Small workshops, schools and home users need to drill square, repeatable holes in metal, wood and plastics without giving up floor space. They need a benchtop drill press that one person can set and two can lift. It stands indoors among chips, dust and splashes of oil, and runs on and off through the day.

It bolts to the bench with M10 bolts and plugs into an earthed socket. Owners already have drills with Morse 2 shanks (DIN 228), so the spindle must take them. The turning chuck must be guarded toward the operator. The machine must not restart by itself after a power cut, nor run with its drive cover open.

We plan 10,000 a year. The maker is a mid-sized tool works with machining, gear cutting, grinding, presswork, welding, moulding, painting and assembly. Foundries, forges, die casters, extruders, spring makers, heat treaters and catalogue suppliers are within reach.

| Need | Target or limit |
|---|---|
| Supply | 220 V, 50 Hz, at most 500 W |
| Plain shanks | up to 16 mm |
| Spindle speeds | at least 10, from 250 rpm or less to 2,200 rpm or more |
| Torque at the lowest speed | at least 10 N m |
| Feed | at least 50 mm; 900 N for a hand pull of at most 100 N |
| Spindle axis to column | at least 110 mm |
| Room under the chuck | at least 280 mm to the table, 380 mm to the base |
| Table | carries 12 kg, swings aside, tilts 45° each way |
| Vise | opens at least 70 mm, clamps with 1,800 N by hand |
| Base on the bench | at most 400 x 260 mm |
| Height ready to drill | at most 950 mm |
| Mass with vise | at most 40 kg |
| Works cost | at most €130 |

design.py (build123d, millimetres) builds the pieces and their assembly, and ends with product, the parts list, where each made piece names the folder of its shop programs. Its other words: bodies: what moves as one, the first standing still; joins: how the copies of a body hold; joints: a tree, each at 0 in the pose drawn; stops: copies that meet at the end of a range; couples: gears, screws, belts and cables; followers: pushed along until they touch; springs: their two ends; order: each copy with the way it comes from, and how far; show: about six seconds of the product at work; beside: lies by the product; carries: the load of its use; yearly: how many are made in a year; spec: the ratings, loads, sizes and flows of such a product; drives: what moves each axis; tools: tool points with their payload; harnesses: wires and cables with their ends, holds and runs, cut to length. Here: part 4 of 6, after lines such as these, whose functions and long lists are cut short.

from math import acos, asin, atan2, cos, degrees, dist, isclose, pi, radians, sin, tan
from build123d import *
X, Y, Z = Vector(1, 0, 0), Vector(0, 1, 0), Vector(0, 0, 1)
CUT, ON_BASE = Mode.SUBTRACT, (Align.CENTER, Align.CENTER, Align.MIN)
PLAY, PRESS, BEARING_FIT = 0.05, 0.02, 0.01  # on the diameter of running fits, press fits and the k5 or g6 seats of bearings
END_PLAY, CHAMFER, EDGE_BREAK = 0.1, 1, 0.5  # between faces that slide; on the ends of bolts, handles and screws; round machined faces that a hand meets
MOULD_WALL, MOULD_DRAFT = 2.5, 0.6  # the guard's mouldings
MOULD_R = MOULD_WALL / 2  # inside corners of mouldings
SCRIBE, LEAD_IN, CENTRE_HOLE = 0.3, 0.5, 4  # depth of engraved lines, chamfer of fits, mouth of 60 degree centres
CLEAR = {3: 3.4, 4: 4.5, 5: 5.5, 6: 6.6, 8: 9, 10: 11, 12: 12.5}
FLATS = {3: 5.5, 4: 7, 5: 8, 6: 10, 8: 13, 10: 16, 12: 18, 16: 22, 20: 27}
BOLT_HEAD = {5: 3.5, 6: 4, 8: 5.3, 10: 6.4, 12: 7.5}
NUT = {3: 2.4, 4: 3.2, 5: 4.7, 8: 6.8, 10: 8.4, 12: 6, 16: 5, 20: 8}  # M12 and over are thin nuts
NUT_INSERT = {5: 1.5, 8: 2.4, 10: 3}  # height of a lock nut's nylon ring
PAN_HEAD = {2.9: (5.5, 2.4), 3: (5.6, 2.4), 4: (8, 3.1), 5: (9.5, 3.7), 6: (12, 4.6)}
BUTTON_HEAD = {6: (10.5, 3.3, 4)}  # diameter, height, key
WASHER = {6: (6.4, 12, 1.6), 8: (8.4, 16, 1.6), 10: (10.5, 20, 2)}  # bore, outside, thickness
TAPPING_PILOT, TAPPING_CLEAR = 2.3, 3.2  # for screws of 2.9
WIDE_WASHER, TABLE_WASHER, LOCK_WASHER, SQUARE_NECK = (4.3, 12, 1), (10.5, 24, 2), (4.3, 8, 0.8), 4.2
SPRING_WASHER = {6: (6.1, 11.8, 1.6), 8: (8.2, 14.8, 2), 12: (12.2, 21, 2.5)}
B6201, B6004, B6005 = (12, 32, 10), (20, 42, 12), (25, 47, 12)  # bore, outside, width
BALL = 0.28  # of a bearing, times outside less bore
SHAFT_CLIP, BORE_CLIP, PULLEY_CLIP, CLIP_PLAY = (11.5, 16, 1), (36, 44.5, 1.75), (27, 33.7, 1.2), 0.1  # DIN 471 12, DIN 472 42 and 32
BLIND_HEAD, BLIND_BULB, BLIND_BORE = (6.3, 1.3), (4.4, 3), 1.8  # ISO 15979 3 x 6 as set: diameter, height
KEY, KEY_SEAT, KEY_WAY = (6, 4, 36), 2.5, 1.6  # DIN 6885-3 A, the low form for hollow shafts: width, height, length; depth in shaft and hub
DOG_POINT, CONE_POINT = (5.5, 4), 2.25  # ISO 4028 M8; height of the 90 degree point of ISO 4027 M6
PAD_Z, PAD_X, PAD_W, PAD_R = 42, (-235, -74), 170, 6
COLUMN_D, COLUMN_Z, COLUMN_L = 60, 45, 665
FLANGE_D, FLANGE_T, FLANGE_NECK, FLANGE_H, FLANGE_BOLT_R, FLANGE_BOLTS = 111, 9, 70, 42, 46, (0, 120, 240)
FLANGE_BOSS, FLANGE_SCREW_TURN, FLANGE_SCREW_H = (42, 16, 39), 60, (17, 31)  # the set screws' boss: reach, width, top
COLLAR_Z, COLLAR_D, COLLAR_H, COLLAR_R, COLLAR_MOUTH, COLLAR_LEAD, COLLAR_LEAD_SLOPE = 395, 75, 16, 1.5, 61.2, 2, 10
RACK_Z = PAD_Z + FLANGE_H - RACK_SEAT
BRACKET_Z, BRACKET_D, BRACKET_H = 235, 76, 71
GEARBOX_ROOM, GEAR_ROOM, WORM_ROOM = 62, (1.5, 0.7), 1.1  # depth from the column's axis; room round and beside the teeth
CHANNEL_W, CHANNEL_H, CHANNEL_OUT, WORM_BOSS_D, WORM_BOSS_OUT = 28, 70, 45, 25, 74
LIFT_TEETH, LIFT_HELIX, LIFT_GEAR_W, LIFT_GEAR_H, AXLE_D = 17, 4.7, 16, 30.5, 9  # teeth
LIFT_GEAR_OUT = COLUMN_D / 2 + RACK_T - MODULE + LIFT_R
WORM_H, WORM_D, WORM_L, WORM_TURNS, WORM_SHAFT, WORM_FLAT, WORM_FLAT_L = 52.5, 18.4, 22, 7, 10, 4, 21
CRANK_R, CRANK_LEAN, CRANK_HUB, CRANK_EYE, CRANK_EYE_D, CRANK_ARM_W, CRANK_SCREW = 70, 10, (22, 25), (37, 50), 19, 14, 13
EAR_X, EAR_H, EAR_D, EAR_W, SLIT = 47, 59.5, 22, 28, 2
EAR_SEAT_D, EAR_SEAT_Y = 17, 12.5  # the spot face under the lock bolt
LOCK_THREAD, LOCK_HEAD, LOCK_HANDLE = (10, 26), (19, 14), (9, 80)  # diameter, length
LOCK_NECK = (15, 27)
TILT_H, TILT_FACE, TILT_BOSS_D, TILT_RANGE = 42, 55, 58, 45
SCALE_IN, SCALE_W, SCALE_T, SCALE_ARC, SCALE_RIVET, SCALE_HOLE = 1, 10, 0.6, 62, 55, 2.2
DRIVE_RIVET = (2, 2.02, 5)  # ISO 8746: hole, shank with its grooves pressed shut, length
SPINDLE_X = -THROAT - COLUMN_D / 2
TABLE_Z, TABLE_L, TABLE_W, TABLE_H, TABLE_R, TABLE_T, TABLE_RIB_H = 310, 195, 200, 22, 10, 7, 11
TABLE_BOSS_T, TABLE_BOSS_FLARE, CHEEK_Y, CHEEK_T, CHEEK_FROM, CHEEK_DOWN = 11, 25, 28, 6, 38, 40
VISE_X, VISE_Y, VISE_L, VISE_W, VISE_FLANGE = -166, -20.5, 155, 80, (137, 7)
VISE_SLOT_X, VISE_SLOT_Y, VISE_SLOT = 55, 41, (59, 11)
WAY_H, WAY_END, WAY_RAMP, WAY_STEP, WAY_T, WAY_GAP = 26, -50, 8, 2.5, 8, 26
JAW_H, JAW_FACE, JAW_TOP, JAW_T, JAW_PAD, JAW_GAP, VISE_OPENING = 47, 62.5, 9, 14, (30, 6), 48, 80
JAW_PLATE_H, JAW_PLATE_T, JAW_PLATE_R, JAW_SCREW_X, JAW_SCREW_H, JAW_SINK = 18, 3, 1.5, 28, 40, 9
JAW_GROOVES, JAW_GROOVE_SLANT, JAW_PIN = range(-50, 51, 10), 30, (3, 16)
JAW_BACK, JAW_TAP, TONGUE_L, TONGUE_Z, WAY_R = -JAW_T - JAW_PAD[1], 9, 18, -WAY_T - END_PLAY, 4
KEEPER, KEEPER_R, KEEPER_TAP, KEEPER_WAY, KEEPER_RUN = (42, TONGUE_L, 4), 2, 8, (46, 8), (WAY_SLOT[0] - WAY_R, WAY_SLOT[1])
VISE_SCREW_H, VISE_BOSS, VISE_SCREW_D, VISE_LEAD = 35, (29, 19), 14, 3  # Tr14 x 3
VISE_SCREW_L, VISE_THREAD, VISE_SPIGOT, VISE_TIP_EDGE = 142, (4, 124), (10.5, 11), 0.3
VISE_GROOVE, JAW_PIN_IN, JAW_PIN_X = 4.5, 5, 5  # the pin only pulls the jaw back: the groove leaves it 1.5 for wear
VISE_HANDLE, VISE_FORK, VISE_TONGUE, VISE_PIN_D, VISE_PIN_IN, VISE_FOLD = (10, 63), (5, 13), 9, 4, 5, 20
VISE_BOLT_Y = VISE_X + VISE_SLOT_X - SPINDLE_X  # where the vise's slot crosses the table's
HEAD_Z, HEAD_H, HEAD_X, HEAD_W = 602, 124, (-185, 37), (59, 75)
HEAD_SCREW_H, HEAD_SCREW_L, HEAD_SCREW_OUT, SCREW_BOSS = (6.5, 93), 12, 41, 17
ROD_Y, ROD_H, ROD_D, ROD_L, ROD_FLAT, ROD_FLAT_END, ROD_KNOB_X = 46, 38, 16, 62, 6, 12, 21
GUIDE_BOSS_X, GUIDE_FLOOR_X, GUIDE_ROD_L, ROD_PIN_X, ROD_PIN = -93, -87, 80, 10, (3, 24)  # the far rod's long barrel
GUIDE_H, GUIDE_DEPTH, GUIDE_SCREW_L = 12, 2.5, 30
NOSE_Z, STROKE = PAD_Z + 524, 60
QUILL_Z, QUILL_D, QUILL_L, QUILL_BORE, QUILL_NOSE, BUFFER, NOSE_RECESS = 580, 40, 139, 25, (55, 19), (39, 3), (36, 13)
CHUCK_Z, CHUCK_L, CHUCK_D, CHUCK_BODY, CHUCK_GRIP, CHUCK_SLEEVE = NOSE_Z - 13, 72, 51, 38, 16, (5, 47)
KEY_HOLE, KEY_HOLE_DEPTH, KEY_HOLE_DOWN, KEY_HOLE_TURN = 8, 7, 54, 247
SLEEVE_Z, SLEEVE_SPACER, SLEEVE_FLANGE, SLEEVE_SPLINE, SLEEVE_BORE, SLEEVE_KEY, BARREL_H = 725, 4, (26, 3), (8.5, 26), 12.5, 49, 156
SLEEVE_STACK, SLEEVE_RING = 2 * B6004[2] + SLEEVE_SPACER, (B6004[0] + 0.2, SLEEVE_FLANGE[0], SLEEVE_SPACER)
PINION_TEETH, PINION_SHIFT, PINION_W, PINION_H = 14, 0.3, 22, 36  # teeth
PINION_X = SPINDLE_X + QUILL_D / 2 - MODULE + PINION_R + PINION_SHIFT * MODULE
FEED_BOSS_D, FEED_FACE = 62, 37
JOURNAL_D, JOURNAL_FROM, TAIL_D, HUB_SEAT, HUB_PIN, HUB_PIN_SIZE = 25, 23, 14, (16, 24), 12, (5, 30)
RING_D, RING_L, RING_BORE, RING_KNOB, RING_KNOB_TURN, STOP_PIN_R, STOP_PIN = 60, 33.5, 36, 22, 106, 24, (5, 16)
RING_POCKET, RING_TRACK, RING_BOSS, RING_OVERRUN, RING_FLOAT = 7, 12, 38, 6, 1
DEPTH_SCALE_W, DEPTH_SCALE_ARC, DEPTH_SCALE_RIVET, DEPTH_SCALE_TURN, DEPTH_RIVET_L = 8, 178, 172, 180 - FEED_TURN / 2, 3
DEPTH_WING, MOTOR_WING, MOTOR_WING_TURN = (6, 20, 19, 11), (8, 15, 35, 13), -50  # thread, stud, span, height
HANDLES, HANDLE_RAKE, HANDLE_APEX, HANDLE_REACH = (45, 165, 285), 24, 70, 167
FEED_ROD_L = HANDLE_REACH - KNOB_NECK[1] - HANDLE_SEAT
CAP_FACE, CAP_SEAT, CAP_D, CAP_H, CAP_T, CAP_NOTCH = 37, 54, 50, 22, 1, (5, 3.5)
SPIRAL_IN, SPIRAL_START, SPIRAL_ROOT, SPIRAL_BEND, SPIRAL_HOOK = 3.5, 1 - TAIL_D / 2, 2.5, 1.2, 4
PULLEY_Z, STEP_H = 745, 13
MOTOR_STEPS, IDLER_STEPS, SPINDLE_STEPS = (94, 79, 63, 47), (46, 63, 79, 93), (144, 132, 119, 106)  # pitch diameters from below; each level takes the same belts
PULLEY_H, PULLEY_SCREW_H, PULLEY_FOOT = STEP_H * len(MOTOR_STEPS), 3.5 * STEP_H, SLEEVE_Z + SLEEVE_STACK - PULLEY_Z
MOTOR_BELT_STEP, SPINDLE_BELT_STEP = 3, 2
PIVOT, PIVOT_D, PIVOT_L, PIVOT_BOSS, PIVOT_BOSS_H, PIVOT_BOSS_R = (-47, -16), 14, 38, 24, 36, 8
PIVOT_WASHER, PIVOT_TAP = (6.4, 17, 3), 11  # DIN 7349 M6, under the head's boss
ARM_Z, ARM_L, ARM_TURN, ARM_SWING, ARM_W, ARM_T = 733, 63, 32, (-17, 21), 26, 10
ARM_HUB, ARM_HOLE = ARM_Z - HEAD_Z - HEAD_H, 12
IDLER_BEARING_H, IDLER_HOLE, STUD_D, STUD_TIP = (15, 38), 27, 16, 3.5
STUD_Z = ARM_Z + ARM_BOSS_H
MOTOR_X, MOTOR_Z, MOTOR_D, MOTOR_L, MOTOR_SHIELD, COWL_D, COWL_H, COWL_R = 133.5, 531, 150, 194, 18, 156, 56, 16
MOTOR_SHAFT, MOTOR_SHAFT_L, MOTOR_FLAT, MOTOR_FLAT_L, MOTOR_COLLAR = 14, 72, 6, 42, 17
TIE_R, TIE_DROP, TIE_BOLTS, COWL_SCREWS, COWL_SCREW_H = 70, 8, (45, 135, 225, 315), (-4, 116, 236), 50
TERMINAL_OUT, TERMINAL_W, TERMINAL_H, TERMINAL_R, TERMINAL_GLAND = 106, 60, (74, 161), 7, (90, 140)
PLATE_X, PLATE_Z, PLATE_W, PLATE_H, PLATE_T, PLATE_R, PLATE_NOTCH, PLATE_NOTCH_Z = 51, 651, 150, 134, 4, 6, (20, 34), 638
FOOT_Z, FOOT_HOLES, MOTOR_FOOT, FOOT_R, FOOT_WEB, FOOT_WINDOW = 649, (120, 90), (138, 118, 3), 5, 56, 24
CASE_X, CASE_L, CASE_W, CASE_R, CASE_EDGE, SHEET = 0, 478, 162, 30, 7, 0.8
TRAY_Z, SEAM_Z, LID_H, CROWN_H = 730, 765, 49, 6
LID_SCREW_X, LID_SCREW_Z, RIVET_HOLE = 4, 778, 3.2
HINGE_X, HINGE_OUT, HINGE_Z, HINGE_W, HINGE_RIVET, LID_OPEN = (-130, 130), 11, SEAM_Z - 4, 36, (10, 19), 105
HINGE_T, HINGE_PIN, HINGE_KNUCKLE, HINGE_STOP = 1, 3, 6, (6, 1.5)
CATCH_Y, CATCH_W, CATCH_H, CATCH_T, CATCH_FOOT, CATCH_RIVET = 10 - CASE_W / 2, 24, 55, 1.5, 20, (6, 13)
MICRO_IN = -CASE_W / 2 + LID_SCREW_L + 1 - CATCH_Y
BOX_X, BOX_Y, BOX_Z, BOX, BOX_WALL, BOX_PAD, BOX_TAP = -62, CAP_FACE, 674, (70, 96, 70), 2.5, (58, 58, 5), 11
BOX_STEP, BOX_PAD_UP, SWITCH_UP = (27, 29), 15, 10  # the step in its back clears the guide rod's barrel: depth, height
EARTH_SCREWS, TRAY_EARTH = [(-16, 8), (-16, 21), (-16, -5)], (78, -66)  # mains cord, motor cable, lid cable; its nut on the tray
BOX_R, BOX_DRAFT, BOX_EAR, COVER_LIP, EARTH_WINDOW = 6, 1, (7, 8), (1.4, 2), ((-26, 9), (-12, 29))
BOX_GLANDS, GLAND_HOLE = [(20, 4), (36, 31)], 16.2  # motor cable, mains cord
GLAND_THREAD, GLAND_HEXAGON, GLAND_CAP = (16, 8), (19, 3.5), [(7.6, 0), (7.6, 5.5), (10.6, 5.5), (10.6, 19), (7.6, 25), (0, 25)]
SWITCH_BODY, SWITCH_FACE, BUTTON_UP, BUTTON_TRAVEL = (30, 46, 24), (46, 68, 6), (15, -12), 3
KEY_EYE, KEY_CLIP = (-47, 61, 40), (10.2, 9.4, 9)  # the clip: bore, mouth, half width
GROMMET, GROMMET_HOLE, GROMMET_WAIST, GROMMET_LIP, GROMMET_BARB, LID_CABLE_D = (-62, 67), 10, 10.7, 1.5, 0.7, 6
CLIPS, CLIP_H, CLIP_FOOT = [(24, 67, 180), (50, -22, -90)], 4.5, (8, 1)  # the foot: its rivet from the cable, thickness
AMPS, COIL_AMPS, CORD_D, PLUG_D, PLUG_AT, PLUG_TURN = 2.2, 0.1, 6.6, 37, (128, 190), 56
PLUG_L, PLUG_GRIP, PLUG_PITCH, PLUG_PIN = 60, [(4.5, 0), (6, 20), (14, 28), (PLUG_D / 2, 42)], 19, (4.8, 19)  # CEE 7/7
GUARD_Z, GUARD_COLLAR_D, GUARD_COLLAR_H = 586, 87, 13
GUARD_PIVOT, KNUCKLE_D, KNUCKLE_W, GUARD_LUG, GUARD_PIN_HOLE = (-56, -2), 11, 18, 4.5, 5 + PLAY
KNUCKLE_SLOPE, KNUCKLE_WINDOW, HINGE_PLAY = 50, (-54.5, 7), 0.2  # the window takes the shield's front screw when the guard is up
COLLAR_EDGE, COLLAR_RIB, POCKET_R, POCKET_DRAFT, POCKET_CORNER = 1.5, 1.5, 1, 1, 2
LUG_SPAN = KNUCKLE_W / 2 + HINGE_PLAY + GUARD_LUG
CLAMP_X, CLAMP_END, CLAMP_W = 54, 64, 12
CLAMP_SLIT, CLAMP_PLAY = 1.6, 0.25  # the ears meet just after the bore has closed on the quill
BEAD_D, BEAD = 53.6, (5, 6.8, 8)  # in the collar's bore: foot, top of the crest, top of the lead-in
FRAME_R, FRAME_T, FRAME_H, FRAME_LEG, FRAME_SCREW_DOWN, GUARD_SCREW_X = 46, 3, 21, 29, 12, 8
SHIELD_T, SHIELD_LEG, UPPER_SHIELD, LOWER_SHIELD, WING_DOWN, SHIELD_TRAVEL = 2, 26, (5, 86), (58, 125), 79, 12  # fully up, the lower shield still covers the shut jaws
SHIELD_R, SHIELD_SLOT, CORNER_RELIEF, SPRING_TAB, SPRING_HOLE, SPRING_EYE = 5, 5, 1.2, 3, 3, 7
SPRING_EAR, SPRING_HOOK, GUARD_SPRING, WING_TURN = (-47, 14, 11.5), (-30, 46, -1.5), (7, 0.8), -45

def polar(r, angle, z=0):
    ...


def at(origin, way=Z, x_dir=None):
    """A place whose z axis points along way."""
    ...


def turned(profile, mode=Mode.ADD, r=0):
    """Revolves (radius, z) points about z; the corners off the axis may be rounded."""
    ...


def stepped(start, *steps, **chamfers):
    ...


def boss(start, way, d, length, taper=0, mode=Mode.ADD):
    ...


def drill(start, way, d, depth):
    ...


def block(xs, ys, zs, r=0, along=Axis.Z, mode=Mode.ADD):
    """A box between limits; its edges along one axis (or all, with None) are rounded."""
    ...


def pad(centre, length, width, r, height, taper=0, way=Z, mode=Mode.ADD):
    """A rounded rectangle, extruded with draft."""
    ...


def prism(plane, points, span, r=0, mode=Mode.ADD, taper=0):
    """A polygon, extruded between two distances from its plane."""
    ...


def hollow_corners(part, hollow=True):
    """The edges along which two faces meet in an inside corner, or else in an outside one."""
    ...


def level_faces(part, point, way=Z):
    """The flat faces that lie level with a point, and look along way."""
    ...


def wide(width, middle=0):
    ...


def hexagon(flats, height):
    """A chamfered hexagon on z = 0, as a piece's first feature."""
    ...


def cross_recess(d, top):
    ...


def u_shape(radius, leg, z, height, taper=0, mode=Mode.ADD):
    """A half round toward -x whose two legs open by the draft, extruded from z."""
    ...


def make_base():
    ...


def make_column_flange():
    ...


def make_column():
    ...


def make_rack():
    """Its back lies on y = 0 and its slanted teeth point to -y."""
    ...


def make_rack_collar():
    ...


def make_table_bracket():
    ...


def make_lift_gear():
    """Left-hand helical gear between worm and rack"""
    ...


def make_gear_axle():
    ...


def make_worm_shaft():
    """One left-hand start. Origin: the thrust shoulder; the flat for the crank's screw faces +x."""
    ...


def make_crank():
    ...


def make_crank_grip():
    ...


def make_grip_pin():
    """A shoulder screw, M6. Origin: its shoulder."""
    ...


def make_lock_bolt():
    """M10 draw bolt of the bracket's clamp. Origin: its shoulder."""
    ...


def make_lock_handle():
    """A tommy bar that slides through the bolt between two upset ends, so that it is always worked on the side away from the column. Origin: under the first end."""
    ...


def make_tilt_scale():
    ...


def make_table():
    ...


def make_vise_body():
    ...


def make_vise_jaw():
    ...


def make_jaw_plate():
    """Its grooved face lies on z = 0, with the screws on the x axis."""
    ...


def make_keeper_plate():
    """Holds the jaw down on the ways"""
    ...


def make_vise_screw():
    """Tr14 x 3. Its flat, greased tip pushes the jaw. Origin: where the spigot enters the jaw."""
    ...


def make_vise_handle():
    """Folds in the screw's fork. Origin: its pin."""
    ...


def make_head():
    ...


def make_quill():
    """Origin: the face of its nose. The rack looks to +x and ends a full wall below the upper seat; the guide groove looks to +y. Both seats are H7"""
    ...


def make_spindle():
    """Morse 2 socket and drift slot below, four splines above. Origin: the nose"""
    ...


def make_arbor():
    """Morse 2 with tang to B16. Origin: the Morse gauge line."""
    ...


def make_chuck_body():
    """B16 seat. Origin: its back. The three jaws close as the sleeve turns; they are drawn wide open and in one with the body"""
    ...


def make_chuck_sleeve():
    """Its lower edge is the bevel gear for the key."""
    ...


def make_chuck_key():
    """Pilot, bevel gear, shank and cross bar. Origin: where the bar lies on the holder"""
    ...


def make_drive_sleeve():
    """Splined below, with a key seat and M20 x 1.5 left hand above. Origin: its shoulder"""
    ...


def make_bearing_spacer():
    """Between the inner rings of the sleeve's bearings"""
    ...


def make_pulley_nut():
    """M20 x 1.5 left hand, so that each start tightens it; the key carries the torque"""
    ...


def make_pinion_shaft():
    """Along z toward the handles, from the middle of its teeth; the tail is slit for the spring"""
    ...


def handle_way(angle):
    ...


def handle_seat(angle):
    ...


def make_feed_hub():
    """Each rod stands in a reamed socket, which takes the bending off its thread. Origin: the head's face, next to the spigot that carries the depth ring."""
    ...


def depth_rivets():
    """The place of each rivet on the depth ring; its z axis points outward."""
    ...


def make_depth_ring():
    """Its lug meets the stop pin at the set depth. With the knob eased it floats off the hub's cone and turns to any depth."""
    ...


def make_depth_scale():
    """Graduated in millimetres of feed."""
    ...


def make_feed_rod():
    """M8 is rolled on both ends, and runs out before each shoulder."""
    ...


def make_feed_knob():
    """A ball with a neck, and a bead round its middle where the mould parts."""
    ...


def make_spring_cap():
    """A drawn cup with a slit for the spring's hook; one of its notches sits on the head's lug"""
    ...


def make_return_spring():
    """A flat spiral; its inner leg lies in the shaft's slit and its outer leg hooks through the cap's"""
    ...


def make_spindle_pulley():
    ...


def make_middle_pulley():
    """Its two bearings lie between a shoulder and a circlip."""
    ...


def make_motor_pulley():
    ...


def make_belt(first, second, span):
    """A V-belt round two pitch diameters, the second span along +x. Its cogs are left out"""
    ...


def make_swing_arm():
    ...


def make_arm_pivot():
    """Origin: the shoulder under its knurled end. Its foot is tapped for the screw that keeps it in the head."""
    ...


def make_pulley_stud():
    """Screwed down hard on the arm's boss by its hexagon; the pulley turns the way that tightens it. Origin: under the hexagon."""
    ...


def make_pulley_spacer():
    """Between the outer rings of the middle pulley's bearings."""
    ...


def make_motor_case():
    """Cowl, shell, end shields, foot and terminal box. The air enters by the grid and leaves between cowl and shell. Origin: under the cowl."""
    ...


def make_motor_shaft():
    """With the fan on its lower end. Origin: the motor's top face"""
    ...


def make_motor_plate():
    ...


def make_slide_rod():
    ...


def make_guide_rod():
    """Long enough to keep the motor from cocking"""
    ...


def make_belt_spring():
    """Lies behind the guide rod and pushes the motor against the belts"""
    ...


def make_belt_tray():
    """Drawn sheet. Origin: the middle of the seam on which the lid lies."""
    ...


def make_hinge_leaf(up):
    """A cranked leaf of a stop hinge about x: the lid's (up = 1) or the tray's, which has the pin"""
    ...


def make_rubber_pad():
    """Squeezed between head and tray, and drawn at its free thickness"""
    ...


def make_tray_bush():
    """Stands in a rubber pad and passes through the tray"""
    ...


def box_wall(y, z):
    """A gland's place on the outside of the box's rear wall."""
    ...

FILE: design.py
def make_gland():
    d, length = GLAND_THREAD
    with BuildPart() as gland:
        hexagon(*GLAND_HEXAGON)
        turned([(0, -length), (d / 2, -length), (d / 2, 0), *GLAND_CAP])
        Hole(CORD_D / 2 + PLAY)
    return gland.part


def make_grommet(wall):
    """Pushed in from above until its coned lip snaps out; its hole squeezes its waist, and so closes it on the lid cable's sheath."""
    r, waist, top = GROMMET_HOLE / 2, GROMMET_WAIST / 2, wall + GROMMET_LIP
    with BuildPart() as grommet:
        turned([(0, -GROMMET_LIP), (r - GROMMET_BARB, -GROMMET_LIP), (r + GROMMET_BARB, 0), (waist, 0), (waist, wall),
                (r + GROMMET_LIP, wall), (r + GROMMET_BARB, top), (0, top)])
        Hole(LID_CABLE_D / 2)
    return grommet.part


def make_cable_clip():
    """A P-clip; the cable runs along x."""
    reach, thickness = CLIP_FOOT
    with BuildPart() as clip:
        pad((0, reach / 2, 0), 2 * CLIP_H, reach + 2 * CLIP_H, CLIP_H / 2, thickness)
        block(wide(2 * CLIP_H), wide(2 * CLIP_H), (0, 2 * CLIP_H), CLIP_H / 2, Axis.X)
        drill((-CLIP_H, 0, CLIP_H), X, LID_CABLE_D, 2 * CLIP_H)
        drill((0, reach, 0), Z, RIVET_HOLE, thickness)
    return clip.part


def make_mains_plug():
    """Earthed two-pin plug. Origin: where the cord leaves it."""
    with BuildPart() as plug:
        turned([(0, 0), *PLUG_GRIP, (PLUG_D / 2, PLUG_L), (0, PLUG_L)])
        for x in wide(PLUG_PITCH):
            boss((x, 0, PLUG_L), Z, *PLUG_PIN)
    return plug.part


# Chuck guard. The origin of each piece is on the spindle's axis, where collar and frame meet.

def drafted_sides(width, middle=0, parted_there=False):
    """Trims a lug to a width at the pivot's height: narrower below, and above too if its mould parts there."""
    slope, reach = tan(radians(MOULD_DRAFT)), 2 * KNUCKLE_D
    half = [(width / 2 + (-abs(z) if parted_there else z) * slope, GUARD_PIVOT[1] + z) for z in (-reach, 0, reach)]
    prism(Plane.YZ, [(middle + side * y, z) for side in (1, -1) for y, z in half[::side]], (2 * GUARD_PIVOT[0], 0), mode=Mode.INTERSECT)


def knuckle_slope(inset=0):
    """Foot and top of the knuckle's sloping face as (x, z), so far inside it."""
    foot = Vector(GUARD_PIVOT) + polar(KNUCKLE_D / 2 - inset, 90 + KNUCKLE_SLOPE)
    return [(foot.X, foot.Y), (foot.X + (GUARD_COLLAR_H - foot.Y) / tan(radians(KNUCKLE_SLOPE)), GUARD_COLLAR_H)]


def guard_collar_moulding():
    """A slit ring that is clamped on the quill's nose and hangs by its bead, with the hinge's knuckle and two ears for the springs."""
    (pivot_x, pivot_z), r, top, wall = GUARD_PIVOT, GUARD_COLLAR_D / 2, GUARD_COLLAR_H, MOULD_WALL
    (ear_x, ear_y, _), (toe, heel), sole, seat = SPRING_EAR, wide(KNUCKLE_D, pivot_x), pivot_z - KNUCKLE_D / 2, (QUILL_NOSE[0] + CLAMP_PLAY) / 2
    with BuildPart() as knuckle:
        prism(Plane.XZ, [(heel, 0), (heel, pivot_z), *knuckle_slope(), (wall - r, top), (wall - r, 0)], wide(2 * KNUCKLE_W))
        boss((pivot_x, -KNUCKLE_W, pivot_z), Y, KNUCKLE_D, 2 * KNUCKLE_W)
        drafted_sides(KNUCKLE_W)
    with BuildPart() as pockets:  # cored from below between ribs
        pad(((toe + wall - r) / 2, 0, sole), -r - toe - wall, KNUCKLE_W - 2 * wall, POCKET_CORNER, top - wall - sole, POCKET_DRAFT)
        prism(Plane.XZ, [(toe, pivot_z - POCKET_R), *knuckle_slope(wall), (toe, top)], wide(KNUCKLE_W), mode=CUT)
        with BuildSketch() as sectors:
            Circle(r - wall)
            Circle(seat + wall, mode=CUT)
            Rectangle(GUARD_COLLAR_D, CLAMP_W - POCKET_R, align=(Align.MIN, Align.CENTER), mode=CUT)
            for angle in range(0, 180, 45):
                Rectangle(GUARD_COLLAR_D, COLLAR_RIB, rotation=angle, mode=CUT)
            fillet(sectors.vertices(), POCKET_CORNER)
        extrude(amount=top - wall, taper=POCKET_DRAFT)
        mouths = [edge for z in (0, sole) for face in level_faces(pockets.part, Z * z, -Z) for edge in face.edges()]
        fillet([edge for edge in hollow_corners(pockets.part, False) if edge not in mouths], MOULD_R)
    with BuildPart() as collar:
        boss((0, 0, top), -Z, GUARD_COLLAR_D, top, MOULD_DRAFT)
        fillet(collar.edges().sort_by(Axis.Z)[-1], COLLAR_EDGE)
        pad((CLAMP_END / 2, 0, top), CLAMP_END, CLAMP_W + top * tan(radians(MOULD_DRAFT)), POCKET_R, top, MOULD_DRAFT, -Z)
        ear = [(ear_x - SPRING_EYE / 2, ear_y + SPRING_EYE / 2), (-seat - wall, ear_y + SPRING_EYE / 2)]
        prism(Plane.XY, [(x, -y) for x, y in ear] + ear[::-1], (top - SPRING_TAB, top), SPRING_HOLE)
        add(knuckle.part)
        roots = hollow_corners(collar.part).filter_by_position(Axis.X, heel + 1, CLAMP_END)
        fillet(roots, MOULD_R)
        add(pockets.part, mode=CUT)
        drill((KNUCKLE_WINDOW[0], 0, 0), Z, KNUCKLE_WINDOW[1], top)
        mouth = seat + BEAD[0] * tan(radians(MOULD_DRAFT))
        turned([(0, 0), (mouth, 0), (seat, BEAD[0]), (BEAD_D / 2, BEAD[0]), (BEAD_D / 2, BEAD[1]), (seat, BEAD[2]), (mouth, top), (0, top)], CUT)
        pad((CLAMP_END, 0, 0), 2 * CLAMP_END, CLAMP_SLIT, CLAMP_SLIT / 4, top, MOULD_DRAFT, mode=CUT)
        for side in (-1, 1):
            drill((ear_x, side * ear_y, 0), Z, SPRING_HOLE, top)
        boss((CLAMP_X, -CLAMP_W, top / 2), Y, CLEAR[5], 2 * CLAMP_W, -MOULD_DRAFT, CUT)
    return collar.part


def make_guard_collar():
    with BuildPart() as collar:
        add(guard_collar_moulding())
        drill((GUARD_PIVOT[0], -LUG_SPAN, GUARD_PIVOT[1]), Y, GUARD_PIN_HOLE, 2 * LUG_SPAN)
    return collar.part


def leg_place(side, radius, down):
    """A screw's place on a leg of frame or shield; its z axis points outward."""
    return Rot(0, 0, side * MOULD_DRAFT) * at((GUARD_SCREW_X, side * radius, -down), Y * side)


def shield_holes(d):
    """For the three screws between frame and upper shield."""
    with Locations(*[leg_place(side, FRAME_R, FRAME_SCREW_DOWN) for side in (-1, 1)]):
        Cylinder(d / 2, 4 * FRAME_T, mode=CUT)
    drill((0, 0, -FRAME_SCREW_DOWN), -X, CLEAR[4], FRAME_R + FRAME_T + 1)


def guard_frame_moulding():
    """Its inside touches the shield along the line of the screws, and opens both ways from there."""
    (pivot_x, pivot_z), (hook_x, hook_y, _) = GUARD_PIVOT, SPRING_HOOK
    with BuildPart() as frame:
        u_shape(FRAME_R + FRAME_T + FRAME_SCREW_DOWN * tan(radians(MOULD_DRAFT)), FRAME_LEG, 0, -FRAME_H, MOULD_DRAFT)
        for side in (-1, 1):
            with BuildPart():
                boss((pivot_x, 0, pivot_z), Y * side, KNUCKLE_D, KNUCKLE_W)
                block((pivot_x, 2 * FRAME_T - FRAME_R), (0, side * KNUCKLE_W), (pivot_z - KNUCKLE_D / 2, 0))
                drafted_sides(GUARD_LUG, side * (LUG_SPAN - GUARD_LUG / 2), parted_there=True)
            with BuildSketch():
                SlotCenterPoint((0.9 * hook_x, 0.9 * side * hook_y), (hook_x, side * hook_y), SPRING_EYE)
            extrude(amount=-SPRING_TAB)
            drill((hook_x, side * hook_y, 0), -Z, SPRING_HOLE, SPRING_TAB)
        for height in (-FRAME_H, FRAME_H):
            u_shape(FRAME_R, 2 * FRAME_LEG, -FRAME_SCREW_DOWN, height, -MOULD_DRAFT, CUT)
        shield_holes(TAPPING_PILOT)
    return frame.part


def make_guard_frame():
    with BuildPart() as frame:
        add(guard_frame_moulding())
        drill((GUARD_PIVOT[0], -FRAME_R, GUARD_PIVOT[1]), Y, GUARD_PIN_HOLE, 2 * FRAME_R)
    return frame.part


def shield_wall(radius, downs):
    """Leaves its mould along x, so its upper and lower edges part toward the legs' ends."""
    (top, foot), front = downs, -radius - SHIELD_T
    spread = (SHIELD_LEG - front) * tan(radians(MOULD_DRAFT))
    u_shape(radius + SHIELD_T, SHIELD_LEG, 0, -2 * foot)
    u_shape(radius, 2 * SHIELD_LEG, 0, -2 * foot, mode=CUT)
    with BuildSketch(Plane.XZ) as side:
        Polygon((front - 1, -top), (front - 1, -foot), (SHIELD_LEG, -foot - spread), (SHIELD_LEG, spread - top), align=None)
        fillet(side.vertices().group_by(Axis.X)[-1], SHIELD_R)
    extrude(side.sketch, 2 * radius, both=True, mode=Mode.INTERSECT)


def make_upper_shield():
    with BuildPart() as shield:
        shield_wall(FRAME_R - SHIELD_T, UPPER_SHIELD)
        shield_holes(TAPPING_CLEAR)
        for side in (-1, 1):  # the bolts' square necks are pushed in; round corners keep cracks from starting
            with BuildSketch(Plane(leg_place(side, FRAME_R, WING_DOWN))):
                square = Rectangle(SQUARE_NECK - PRESS, SQUARE_NECK - PRESS)
                with Locations(*square.vertices()):
                    Circle(CORNER_RELIEF / 2)
            extrude(amount=2 * SHIELD_T, both=True, mode=CUT)
    return shield.part


def make_lower_shield():
    with BuildPart() as shield:
        shield_wall(FRAME_R, LOWER_SHIELD)
        with BuildSketch(Plane.XZ):
            with Locations((leg_place(1, FRAME_R, 0).position.X, SHIELD_TRAVEL / 2 - WING_DOWN)):
                SlotOverall(SHIELD_TRAVEL + 4, SHIELD_SLOT, rotation=90)
        extrude(amount=2 * FRAME_R, both=True, mode=CUT)
    return shield.part


def make_guard_spring():
    """Pulls the guard shut, and past centre holds it up. Coils and end loops are drawn as one tube"""
    outer, wire = GUARD_SPRING
    return make_ring(outer - 2 * wire, outer, dist(SPRING_EAR, SPRING_HOOK))


# Standard parts

def make_ring(bore, outside, thickness):
    with BuildPart() as ring:
        with BuildSketch():
            Circle(outside / 2)
            Circle(bore / 2, mode=CUT)
        extrude(amount=thickness)
    return ring.part


def make_split_ring(bore, outside, thickness, gap):
    with BuildPart() as ring:
        add(make_ring(bore, outside, thickness))
        block((0, outside), wide(gap), (0, thickness), mode=CUT)
    return ring.part


def make_bearing(bore, outside, width):
    """Inner and outer ring; balls and shields are drawn in one with the outer"""
    shoulder = bore + 0.32 * (outside - bore)
    races = []
    for sizes, play, mode in (((bore, shoulder), PLAY / 2, CUT), ((shoulder + PLAY, outside), 0, Mode.ADD)):
        with BuildPart() as race:
            add(make_ring(*sizes, width))
            with Locations(Z * width / 2):
                Torus((bore + outside) / 4, BALL * (outside - bore) / 2 + play, mode=mode)
        races.append(race.part)
    return races


def make_o_ring(bore, cord):
    with BuildPart() as ring:
        Torus((bore + cord) / 2, cord / 2)
    return ring.part


def make_bolt(d, length):
    with BuildPart() as bolt:
        hexagon(FLATS[d], BOLT_HEAD[d])
        turned([(0, 0), (0, -length), (d / 2 - 0.6, -length), (d / 2, 0.6 - length), (d / 2, 0)])
    return bolt.part


def make_nut(d, insert=0):
    with BuildPart() as nut:
        hexagon(FLATS[d], NUT[d])
        if insert:
            boss((0, 0, NUT[d]), Z, 0.94 * FLATS[d], insert, 20)
        Hole(d / 2)
    return nut.part


def make_pan_screw(d, length):
    head_d, head_h = PAN_HEAD[d]
    with BuildPart() as screw:
        boss((0, 0, 0), Z, head_d, head_h)
        fillet(screw.edges().sort_by(Axis.Z)[-1], 0.55 * head_h)
        turned([(0, 0), (0, -length), (0.38 * d, -length), (d / 2, 0.12 * d - length), (d / 2, 0)])
        cross_recess(d, head_h)
    return screw.part


def make_button_screw(d, length):
    head_d, head_h, key = BUTTON_HEAD[d]
    with BuildPart() as screw:
        boss((0, 0, 0), Z, head_d, head_h)
        fillet(screw.edges().sort_by(Axis.Z)[-1], 0.85 * head_h)
        stepped(-length, (d, LEAD_IN))
        with BuildSketch(Plane.XY.offset(head_h)):
            RegularPolygon(key / 2, 6, major_radius=False)
        extrude(amount=-key / 2, mode=CUT)
    return screw.part


def make_countersunk_screw(d, length):
    with BuildPart() as screw:
        turned([(0, 0), (0, -length), (d / 2, -length), (d / 2, -0.62 * d), (1.12 * d, 0)])
        cross_recess(d, 0)
    return screw.part


def make_cup_square_bolt(d, length):
    with BuildPart() as bolt:
        boss((0, 0, 0), Z, 2.4 * d, d / 2)
        fillet(bolt.edges().sort_by(Axis.Z)[-1], 0.45 * d)
        stepped(-length, (d, 0))
        block(wide(SQUARE_NECK), wide(SQUARE_NECK), (-0.45 * d, 0))
    return bolt.part


def make_set_screw(d, length, dog=None):
    with BuildPart() as screw:
        stepped(-length, *([(dog[0], dog[1] - length)] if dog else []), (d, 0), lead=0.3 if dog else 0.6)
        with BuildSketch():
            RegularPolygon(d / 4, 6, major_radius=False)
        extrude(amount=-3, mode=CUT)
    return screw.part


def make_key(width, height, length):
    with BuildPart() as key:
        with BuildSketch():
            SlotOverall(length, width)
        extrude(amount=height)
    return key.part


def make_pin(d, length):
    """A slotted spring pin, ISO 8752."""
    with BuildPart() as pin:
        stepped(0, (d + 2 * PRESS, length), lead=d / 12)
        Hole(0.3 * d)
        block(wide(d / 10), (0, d), (0, length), mode=CUT)
    return pin.part


def make_rivet(d, grip, both=True):
    head = [(0.88 * d, 0), (0.7 * d, 0.35 * d), (0.35 * d, 0.55 * d), (0, 0.6 * d)]
    tail = [(r, -grip - z) for r, z in head[::-1]] if both else [(0, -grip)]
    with BuildPart() as rivet:
        turned([*tail, (d / 2, -grip), (d / 2, 0), *head])
    return rivet.part


def make_blind_rivet(d, grip):
    """Set from the head's side alone: its mandrel swells the far end into a bulb."""
    (head_d, head_h), (bulb_d, bulb_h) = BLIND_HEAD, BLIND_BULB
    with BuildPart() as rivet:
        turned([(0, -grip - bulb_h), (d / 2, -grip - bulb_h), (bulb_d / 2, -grip - bulb_h / 2), (bulb_d / 2, -grip), (d / 2, -grip), (d / 2, 0),
                (head_d / 2, 0), (0.4 * head_d, 0.6 * head_h), (d / 2, head_h), (0, head_h)])
        drill(Z * head_h, -Z, BLIND_BORE, head_h + grip)
    return rivet.part


def make_wing_nut():
    """DIN 315 M4."""
    with BuildPart() as nut:
        turned([(0, 0), (4, 0), (3.2, 5.2), (0, 5.2)])
        for side in (-1, 1):
            prism(Plane.XZ, [(side * x, z) for x, z in ((2.5, 1), (7.8, 5), (10.3, 9.4), (6.8, 10.6), (2.5, 5.2))], wide(1.6), 1)
        Hole(2)
    return nut.part


def make_wing_knob(d, length, span, height, point=LEAD_IN):
    """A plastic head with two lobed wings, on a steel stud. Origin: under the head."""
    hub, lobe = 0.9 * d, 0.55 * d
    with BuildPart() as knob:
        with BuildSketch(Plane.XY.offset(height / 4)):
            Circle(hub)
            Rectangle(span - 2 * lobe, hub)
            with GridLocations(span - 2 * lobe, 0, 2, 1):
                Circle(lobe)
        extrude(amount=0.75 * height)
        fillet(knob.edges().group_by(Axis.Z)[-1], 1)
        turned([(0, -length), (d / 2 - point, -length), (d / 2, point - length), (d / 2, 0), (hub, 0), (hub, height / 4), (0, height / 4)])
    return knob.part


# Places

SIDES = (-1, 1)
LIFT_GEAR = Vector(0, -LIFT_GEAR_OUT, BRACKET_Z + LIFT_GEAR_H)
WORM = at((0, -GEARBOX_ROOM, BRACKET_Z + WORM_H), -Y, (sin(radians(CRANK_LEAN)), 0, cos(radians(CRANK_LEAN))))
CRANK = WORM * Pos(0, 0, WORM_BOSS_OUT - GEARBOX_ROOM + END_PLAY)
GRIP = CRANK * Pos(-CRANK_R, 0, CRANK_EYE[1])
LOCK = at((EAR_X, EAR_SEAT_Y, BRACKET_Z + EAR_H), Y, Z)
LOCK_BAR = LOCK * at((LOCK_HEAD[0] / 2, 0, LOCK_NECK[1] + LOCK_HEAD[1] / 2), -X)
TILT = at((-TILT_FACE, 0, BRACKET_Z + TILT_H), X, Z)
VISE = Pos(VISE_X, VISE_Y, TABLE_Z)
JAW = VISE * Pos(0, JAW_FACE - 2 * JAW_PLATE_T - JAW_GAP, WAY_H)
JAW_PLATES = [VISE * at((0, JAW_FACE - JAW_PLATE_T, JAW_SCREW_H), -Y), JAW * at((0, JAW_PLATE_T, JAW_SCREW_H - WAY_H), Y, -X)]
KEEPER_SEAT = JAW * Pos(0, -TONGUE_L / 2, TONGUE_Z - KEEPER[2])
VISE_SCREW = JAW * at((0, JAW_BACK, VISE_SCREW_H - WAY_H), -Y)
VISE_PIN = (VISE_SCREW * Pos(0, 0, VISE_SCREW_L - VISE_PIN_IN)).position
VISE_BOLTS = [Vector(VISE_X + VISE_SLOT_X, side * VISE_BOLT_Y, TABLE_Z) for side in SIDES]
AXIS = Vector(SPINDLE_X, 0, 0)
SLEEVE_BEARINGS = [AXIS + Z * z for z in (SLEEVE_Z, SLEEVE_Z + SLEEVE_STACK - B6004[2])]
FEED = at((PINION_X, 0, HEAD_Z + PINION_H), -Y)
RING = FEED * Pos(0, 0, FEED_FACE)
FEED_RODS = [RING * at(handle_seat(a), handle_way(a)) for a in HANDLES]
DEPTH_KNOB = RING * at(polar(RING_BORE / 2 - PLAY - CONE_POINT + DEPTH_WING[1], RING_KNOB_TURN, RING_KNOB), polar(1, RING_KNOB_TURN))
DEPTH_RIVETS = [RING * place * Pos(0, 0, SCALE_T) for place in depth_rivets()]
CAP = at((PINION_X, CAP_FACE, HEAD_Z + PINION_H), Y)
GUIDE = at(AXIS + Z * (HEAD_Z + GUIDE_H), Y)
PIVOT_FOOT = at((*PIVOT, ARM_Z - ARM_HUB - PIVOT_L), -Z)
IDLER = Vector(*PIVOT) + polar(ARM_L, ARM_TURN)
IDLER_BEARINGS = [IDLER + Z * (PULLEY_Z + z) for z in IDLER_BEARING_H]
MOTOR = Vector(MOTOR_X, 0, 0)
ROTOR = at(MOTOR, Z, -X)
RODS = [at((PLATE_X, side * ROD_Y, HEAD_Z + ROD_H), X, Y * side) for side in SIDES]
SPRING_SEAT = at((GUIDE_FLOOR_X, ROD_Y, HEAD_Z + ROD_H), X)
MOTOR_KNOBS = [at((ROD_KNOB_X, side * (ROD_Y + ROD_FLAT + MOTOR_WING[1]), HEAD_Z + ROD_H), Y * side) * Rot(0, 0, MOTOR_WING_TURN) for side in SIDES]
FOOT_BOLTS = [Vector(PLATE_X, y, z) for y in wide(FOOT_HOLES[0]) for z in wide(FOOT_HOLES[1], FOOT_Z)]
FOOT_NUTS = [p + X * (PLATE_T + MOTOR_FOOT[2]) for p in FOOT_BOLTS]
FLOOR_Z = TRAY_Z + SHEET
HINGES = [Vector(x, CASE_W / 2 + HINGE_OUT, HINGE_Z) for x in HINGE_X]
LID_SCREW = at((LID_SCREW_X, -CASE_W / 2, LID_SCREW_Z), -Y)
CATCH = Vector(LID_SCREW_X, CATCH_Y, FLOOR_Z)
INTERLOCK = Vector(LID_SCREW_X, CATCH_Y + MICRO_IN, LID_SCREW_Z)
SWITCH_BOX = Vector(BOX_X, BOX_Y, BOX_Z)
BOX_GROMMET = Vector(*GROMMET, BOX_Z + BOX[1] / 2 - (BOX_Y + BOX[2] - GROMMET[1]) * tan(radians(BOX_DRAFT)) - BOX_WALL)
PANEL = SWITCH_BOX + Y * (BOX[2] + BOX_WALL)
SWITCH = PANEL + Z * SWITCH_UP
BUTTONS = [at(SWITCH + (0, SWITCH_FACE[2], z), Y) for z in BUTTON_UP]
EARTHS = [*[at(SWITCH_BOX + (x, 0, z), Y) for x, z in EARTH_SCREWS], at((*TRAY_EARTH, FLOOR_Z + NUT[4]), Z, -X)]
GLANDS = [*[Pos(SWITCH_BOX) * box_wall(y, z) for y, z in BOX_GLANDS], at(MOTOR + (TERMINAL_GLAND[0], TERMINAL_W / 2, MOTOR_Z + TERMINAL_GLAND[1]), Y)]
PLUG = at((*PLUG_AT, PLUG_D / 2), polar(1, PLUG_TURN))
GUARD = AXIS + Z * GUARD_Z
GUARD_HINGE = GUARD + (GUARD_PIVOT[0], 0, GUARD_PIVOT[1])
GUARD_CLAMP = GUARD + (CLAMP_X, 0, GUARD_COLLAR_H / 2)
SHIELD_EDGE = Vector(-FRAME_R - SHIELD_T - GUARD_PIVOT[0], LOWER_SHIELD[1] + GUARD_PIVOT[1])  # flipped up, it leans on the head
GUARD_OPEN = 180 + degrees(atan2(SHIELD_EDGE.X, SHIELD_EDGE.Y) + asin((HEAD_X[0] - GUARD_HINGE.X) / SHIELD_EDGE.length))
WINGS = [Pos(GUARD) * leg_place(side, FRAME_R + SHIELD_T, WING_DOWN) for side in SIDES]
GUARD_SPRINGS = [[GUARD + (x, side * y, z) for x, y, z in (SPRING_EAR, SPRING_HOOK)] for side in SIDES]


def belt_place(first, second, step):
    return at(first + Z * (PULLEY_Z + (step + 0.5) * STEP_H), Z, second - first)


if __name__ == "__main__":
    washer = {d: make_ring(*sizes) for d, sizes in WASHER.items()}
    nut = {d: make_nut(d) for d in (3, 4, 5, 8, 10, 12, 16)}
    lock_nut = {d: make_nut(d, insert) for d, insert in NUT_INSERT.items()}
    spring_washer = {d: make_split_ring(*sizes, 0.8) for d, sizes in SPRING_WASHER.items()}
    bolt = {size: make_bolt(*size) for size in ((5, 20), (6, 12), (8, 20), (8, 25), (10, 35), (12, 30))}
    pan = {size: make_pan_screw(*size) for size in ((2.9, 9.5), (3, 16), (4, 8), (4, 12), (5, 20), (5, 35), (6, 12), (6, 16))}
    grub = {size: make_set_screw(*size) for size in ((6, 8), (8, HEAD_SCREW_L))}
    inner_6201, outer_6201 = make_bearing(*B6201)
    inner_6004, outer_6004 = make_bearing(*B6004)
    inner_6005, outer_6005 = make_bearing(*B6005)
    shaft_clip, bore_clip = make_split_ring(*SHAFT_CLIP, 2), make_split_ring(*BORE_CLIP, 10)
    jaw_plate, feed_rod, feed_knob, rubber_pad = make_jaw_plate(), make_feed_rod(), make_feed_knob(), make_rubber_pad()
    motor_knob, wing_nut, guard_spring, gland, cable_clip = make_wing_knob(*MOTOR_WING), make_wing_nut(), make_guard_spring(), make_gland(), make_cable_clip()
    tray_leaf, lid_leaf, tray_bush, wide_washer = make_hinge_leaf(-1), make_hinge_leaf(1), make_tray_bush(), make_ring(*WIDE_WASHER)
    scale_rivet, hinge_rivet, catch_rivet = make_rivet(*DRIVE_RIVET[1:], both=False), make_blind_rivet(3, SHEET + HINGE_T), make_rivet(3, SHEET + CATCH_T)
    spindle_belt = make_belt(SPINDLE_STEPS[SPINDLE_BELT_STEP], IDLER_STEPS[SPINDLE_BELT_STEP], (IDLER - AXIS).length)
    motor_belt = make_belt(IDLER_STEPS[MOTOR_BELT_STEP], MOTOR_STEPS[MOTOR_BELT_STEP], (MOTOR - IDLER).length)

    assembly = Compound(children=[
        Pos(0, 0, 0) * make_base(),  # Base-1
        Pos(0, 0, PAD_Z) * make_column_flange(),  # Column flange-1
        Pos(0, 0, COLUMN_Z) * make_column(),  # Column-1
        *[at(polar((COLUMN_D - PLAY) / 2 + HEAD_SCREW_L, FLANGE_SCREW_TURN, PAD_Z + z), polar(1, FLANGE_SCREW_TURN)) * grub[8, HEAD_SCREW_L] for z in FLANGE_SCREW_H],  # Column screw
        *[Pos(polar(FLANGE_BOLT_R, a, PAD_Z + FLANGE_T)) * washer[8] for a in FLANGE_BOLTS],  # Flange washer
        *[Pos(polar(FLANGE_BOLT_R, a, PAD_Z + FLANGE_T + WASHER[8][2])) * spring_washer[8] for a in FLANGE_BOLTS],  # Flange spring washer
        *[Pos(polar(FLANGE_BOLT_R, a, PAD_Z + FLANGE_T + WASHER[8][2] + SPRING_WASHER[8][2])) * bolt[8, 25] for a in FLANGE_BOLTS],  # Flange bolt
        Pos(0, -COLUMN_D / 2, RACK_Z) * make_rack(),  # Rack-1

        Pos(0, 0, COLLAR_Z) * make_rack_collar(),  # Rack collar-1
        at((0, (COLUMN_D - PLAY) / 2 + 8, COLLAR_Z + COLLAR_H / 2), Y) * grub[6, 8],  # Collar screw-1

        Pos(0, 0, BRACKET_Z) * make_table_bracket(),  # Table bracket-1
        at(LIFT_GEAR, X, Z) * make_lift_gear(),  # Lift gear-1
        at(LIFT_GEAR, X) * make_gear_axle(),  # Gear axle-1
        WORM * make_worm_shaft(),  # Worm shaft-1
        CRANK * make_crank(),  # Crank-1
        CRANK * at((WORM_FLAT + 12, 0, CRANK_SCREW), X) * make_button_screw(6, 12),  # Crank screw-1
        GRIP * Pos(0, 0, END_PLAY) * make_crank_grip(),  # Crank grip-1
        GRIP * make_grip_pin(),  # Grip pin-1
        LOCK * make_lock_bolt(),  # Lock bolt-1
        LOCK_BAR * make_lock_handle(),  # Lock handle-1
        TILT * Pos(0, 0, SCALE_IN) * make_tilt_scale(),  # Tilt scale-1
        *[TILT * at(polar(TILT_BOSS_D / 2 + SCALE_T, s * SCALE_RIVET, SCALE_IN + SCALE_W / 2), polar(1, s * SCALE_RIVET)) * scale_rivet for s in SIDES],  # Scale rivet
        Pos(SPINDLE_X, 0, TABLE_Z) * make_table(),  # Table-1
        TILT * at((0, 0, -TABLE_BOSS_T), -Z) * spring_washer[12],  # Tilt spring washer-1
        TILT * at((0, 0, -TABLE_BOSS_T - SPRING_WASHER[12][2]), -Z) * bolt[12, 30],  # Tilt bolt-1

        VISE * make_vise_body(),  # Vise body-1
        JAW * make_vise_jaw(),  # Vise jaw-1
        *[place * jaw_plate for place in JAW_PLATES],  # Jaw plate
        *[place * Pos(s * JAW_SCREW_X, 0, 0) * make_countersunk_screw(4, 10) for place in JAW_PLATES for s in SIDES],  # Jaw screw
        KEEPER_SEAT * make_keeper_plate(),  # Keeper plate-1
        KEEPER_SEAT * at((0, 0, 0), -Z) * spring_washer[6],  # Keeper spring washer-1
        KEEPER_SEAT * at((0, 0, -SPRING_WASHER[6][2]), -Z) * bolt[6, 12],  # Keeper screw-1
        VISE_SCREW * make_vise_screw(),  # Vise screw-1
        JAW * Pos(JAW_PIN_X, JAW_BACK + JAW_PIN_IN, 0) * make_pin(*JAW_PIN),  # Jaw pin-1
        at(VISE_PIN, -Z) * make_vise_handle(),  # Vise handle-1
        at(VISE_PIN - X * VISE_SCREW_D / 2, X) * make_pin(VISE_PIN_D, VISE_SCREW_D),  # Handle pin-1
        *[Pos(p + Z * VISE_FLANGE[1]) * washer[10] for p in VISE_BOLTS],  # Vise washer
        *[Pos(p + Z * (VISE_FLANGE[1] + WASHER[10][2])) * bolt[10, 35] for p in VISE_BOLTS],  # Vise bolt
        *[at(p - Z * TABLE_RIB_H, -Z) * make_ring(*TABLE_WASHER) for p in VISE_BOLTS],  # Table washer
        *[at(p - Z * (TABLE_RIB_H + TABLE_WASHER[2]), -Z) * nut[10] for p in VISE_BOLTS],  # Vise nut

        Pos(0, 0, HEAD_Z) * make_head(),  # Head-1
        *[at((0, (COLUMN_D - PLAY) / 2 + HEAD_SCREW_L, HEAD_Z + z), Y) * grub[8, HEAD_SCREW_L] for z in HEAD_SCREW_H],  # Head screw
        Pos(AXIS + Z * QUILL_Z) * make_quill(),  # Quill-1
        Pos(AXIS + Z * (HEAD_Z - BUFFER[1] / 2)) * make_o_ring(*BUFFER),  # Quill buffer-1
        GUIDE * Pos(0, 0, QUILL_D / 2 - GUIDE_DEPTH + END_PLAY + GUIDE_SCREW_L) * make_set_screw(8, GUIDE_SCREW_L, DOG_POINT),  # Guide screw-1
        GUIDE * Pos(0, 0, CAP_FACE) * nut[8],  # Guide nut-1
        Pos(AXIS + Z * NOSE_Z) * make_spindle(),  # Spindle-1
        Pos(AXIS + Z * QUILL_Z) * inner_6005,  # Nose bearing inner-1
        Pos(AXIS + Z * QUILL_Z) * outer_6005,  # Nose bearing outer-1
        Pos(AXIS + Z * (QUILL_Z + QUILL_L - B6201[2])) * inner_6201,  # Top bearing inner-1
        Pos(AXIS + Z * (QUILL_Z + QUILL_L - B6201[2])) * outer_6201,  # Top bearing outer-1
        Pos(AXIS + Z * (QUILL_Z + QUILL_L)) * shaft_clip,  # Spindle circlip-1
        Pos(AXIS + Z * NOSE_Z) * make_arbor(),  # Arbor-1
        Pos(AXIS + Z * CHUCK_Z) * Rot(0, 0, KEY_HOLE_TURN) * make_chuck_body(),  # Chuck body-1
        Pos(AXIS + Z * CHUCK_Z) * make_chuck_sleeve(),  # Chuck sleeve-1
        Pos(SWITCH_BOX + KEY_EYE) * make_chuck_key(),  # Chuck key-1
        Pos(AXIS + Z * SLEEVE_Z) * make_drive_sleeve(),  # Drive sleeve-1
        *[Pos(p) * inner_6004 for p in SLEEVE_BEARINGS],  # Sleeve bearing inner
        *[Pos(p) * outer_6004 for p in SLEEVE_BEARINGS],  # Sleeve bearing outer
        Pos(AXIS + Z * (SLEEVE_Z + B6004[2])) * make_bearing_spacer(),  # Bearing spacer-1
        *[Pos(AXIS + Z * (SLEEVE_Z + z)) * bore_clip for z in (-BORE_CLIP[2], SLEEVE_STACK)],  # Sleeve circlip

        FEED * make_pinion_shaft(),  # Pinion shaft-1
        RING * make_depth_ring(),  # Depth ring-1
        RING * Pos(0, STOP_PIN_R, -STOP_PIN[1] / 2) * make_pin(*STOP_PIN),  # Stop pin-1
        RING * Pos(0, 0, RING_FLOAT + LEAD_IN) * Rot(0, 0, DEPTH_SCALE_TURN) * make_depth_scale(),  # Depth scale-1
        *[place * make_rivet(DRIVE_RIVET[1], DEPTH_RIVET_L, both=False) for place in DEPTH_RIVETS],  # Depth rivet
        DEPTH_KNOB * make_wing_knob(*DEPTH_WING, CONE_POINT),  # Depth knob-1
        RING * make_feed_hub(),  # Feed hub-1
        RING * at((-HUB_PIN_SIZE[1] / 2, 0, END_PLAY + HUB_PIN), X) * make_pin(*HUB_PIN_SIZE),  # Hub pin-1
        *[place * feed_rod for place in FEED_RODS],  # Feed rod
        *[place * Pos(0, 0, FEED_ROD_L) * feed_knob for place in FEED_RODS],  # Feed knob
        CAP * Pos(0, 0, SPIRAL_IN) * make_return_spring(),  # Return spring-1
        CAP * make_spring_cap(),  # Spring cap-1
        *[CAP * Pos(0, 0, CAP_H + END_PLAY + k * NUT[12]) * nut[12] for k in (0, 1)],  # Cap nut

        Pos(AXIS + Z * PULLEY_Z) * make_spindle_pulley(),  # Spindle pulley-1
        at(AXIS + (B6004[0] / 2 - KEY_SEAT, 0, SLEEVE_Z + SLEEVE_KEY), X, Z) * make_key(*KEY),  # Pulley key-1
        Pos(AXIS + Z * (PULLEY_Z + PULLEY_H)) * make_pulley_nut(),  # Pulley nut-1
        Pos(*PIVOT, ARM_Z) * Rot(0, 0, ARM_TURN) * make_swing_arm(),  # Swing arm-1
        Pos(*PIVOT, ARM_Z - ARM_HUB) * make_arm_pivot(),  # Arm pivot-1
        PIVOT_FOOT * make_ring(*PIVOT_WASHER),  # Pivot washer-1
        PIVOT_FOOT * Pos(0, 0, PIVOT_WASHER[2]) * pan[6, 12],  # Pivot screw-1
        Pos(IDLER + Z * STUD_Z) * make_pulley_stud(),  # Pulley stud-1
        Pos(IDLER + Z * PULLEY_Z) * make_middle_pulley(),  # Middle pulley-1
        *[Pos(p) * inner_6201 for p in IDLER_BEARINGS],  # Pulley bearing inner
        *[Pos(p) * outer_6201 for p in IDLER_BEARINGS],  # Pulley bearing outer
        Pos(IDLER_BEARINGS[1] + Z * B6201[2]) * shaft_clip,  # Stud circlip-1
        Pos(IDLER_BEARINGS[0] + Z * B6201[2]) * make_pulley_spacer(),  # Pulley spacer-1
        Pos(IDLER_BEARINGS[1] + Z * B6201[2]) * make_split_ring(*PULLEY_CLIP, 8),  # Pulley circlip-1
        ROTOR * Pos(0, 0, PULLEY_Z) * make_motor_pulley(),  # Motor pulley-1
        ROTOR * at((MOTOR_FLAT + 8, 0, PULLEY_Z + PULLEY_SCREW_H), X) * grub[6, 8],  # Pulley screw-1
        belt_place(AXIS, IDLER, SPINDLE_BELT_STEP) * spindle_belt,  # Spindle belt-1
        belt_place(IDLER, MOTOR, MOTOR_BELT_STEP) * motor_belt,  # Motor belt-1

        Pos(MOTOR + Z * MOTOR_Z) * make_motor_case(),  # Motor case-1
        ROTOR * Pos(0, 0, MOTOR_Z + MOTOR_L) * make_motor_shaft(),  # Motor shaft-1
        *[Pos(MOTOR + polar(TIE_R, a, MOTOR_Z + MOTOR_L - TIE_DROP)) * bolt[5, 20] for a in TIE_BOLTS],  # Motor tie bolt
        *[at(MOTOR + polar(COWL_D / 2, a, MOTOR_Z + COWL_SCREW_H), polar(1, a)) * pan[4, 8] for a in COWL_SCREWS],  # Cowl screw
        at((PLATE_X, 0, PLATE_Z), X) * make_motor_plate(),  # Motor plate-1
        RODS[0] * make_slide_rod(),  # Slide rod-1
        RODS[1] * make_guide_rod(),  # Guide rod-1
        SPRING_SEAT * make_belt_spring(),  # Belt spring-1
        Pos(ROD_PIN_X, ROD_Y + ROD_D / 2, HEAD_Z + ROD_H - ROD_PIN[1] / 2) * make_pin(*ROD_PIN),  # Rod pin-1
        *[place * Pos(0, 0, PLATE_T) * lock_nut[10] for place in RODS],  # Rod nut
        *[place * motor_knob for place in MOTOR_KNOBS],  # Motor knob
        *[at(p, out) * washer[8] for seats, out in ((FOOT_BOLTS, -X), (FOOT_NUTS, X)) for p in seats],  # Motor washer
        *[at(p - X * WASHER[8][2], -X) * bolt[8, 20] for p in FOOT_BOLTS],  # Motor bolt
        *[at(p + X * WASHER[8][2], X) * lock_nut[8] for p in FOOT_NUTS],  # Motor nut

        Pos(CASE_X, 0, SEAM_Z) * make_belt_tray(),  # Belt tray-1
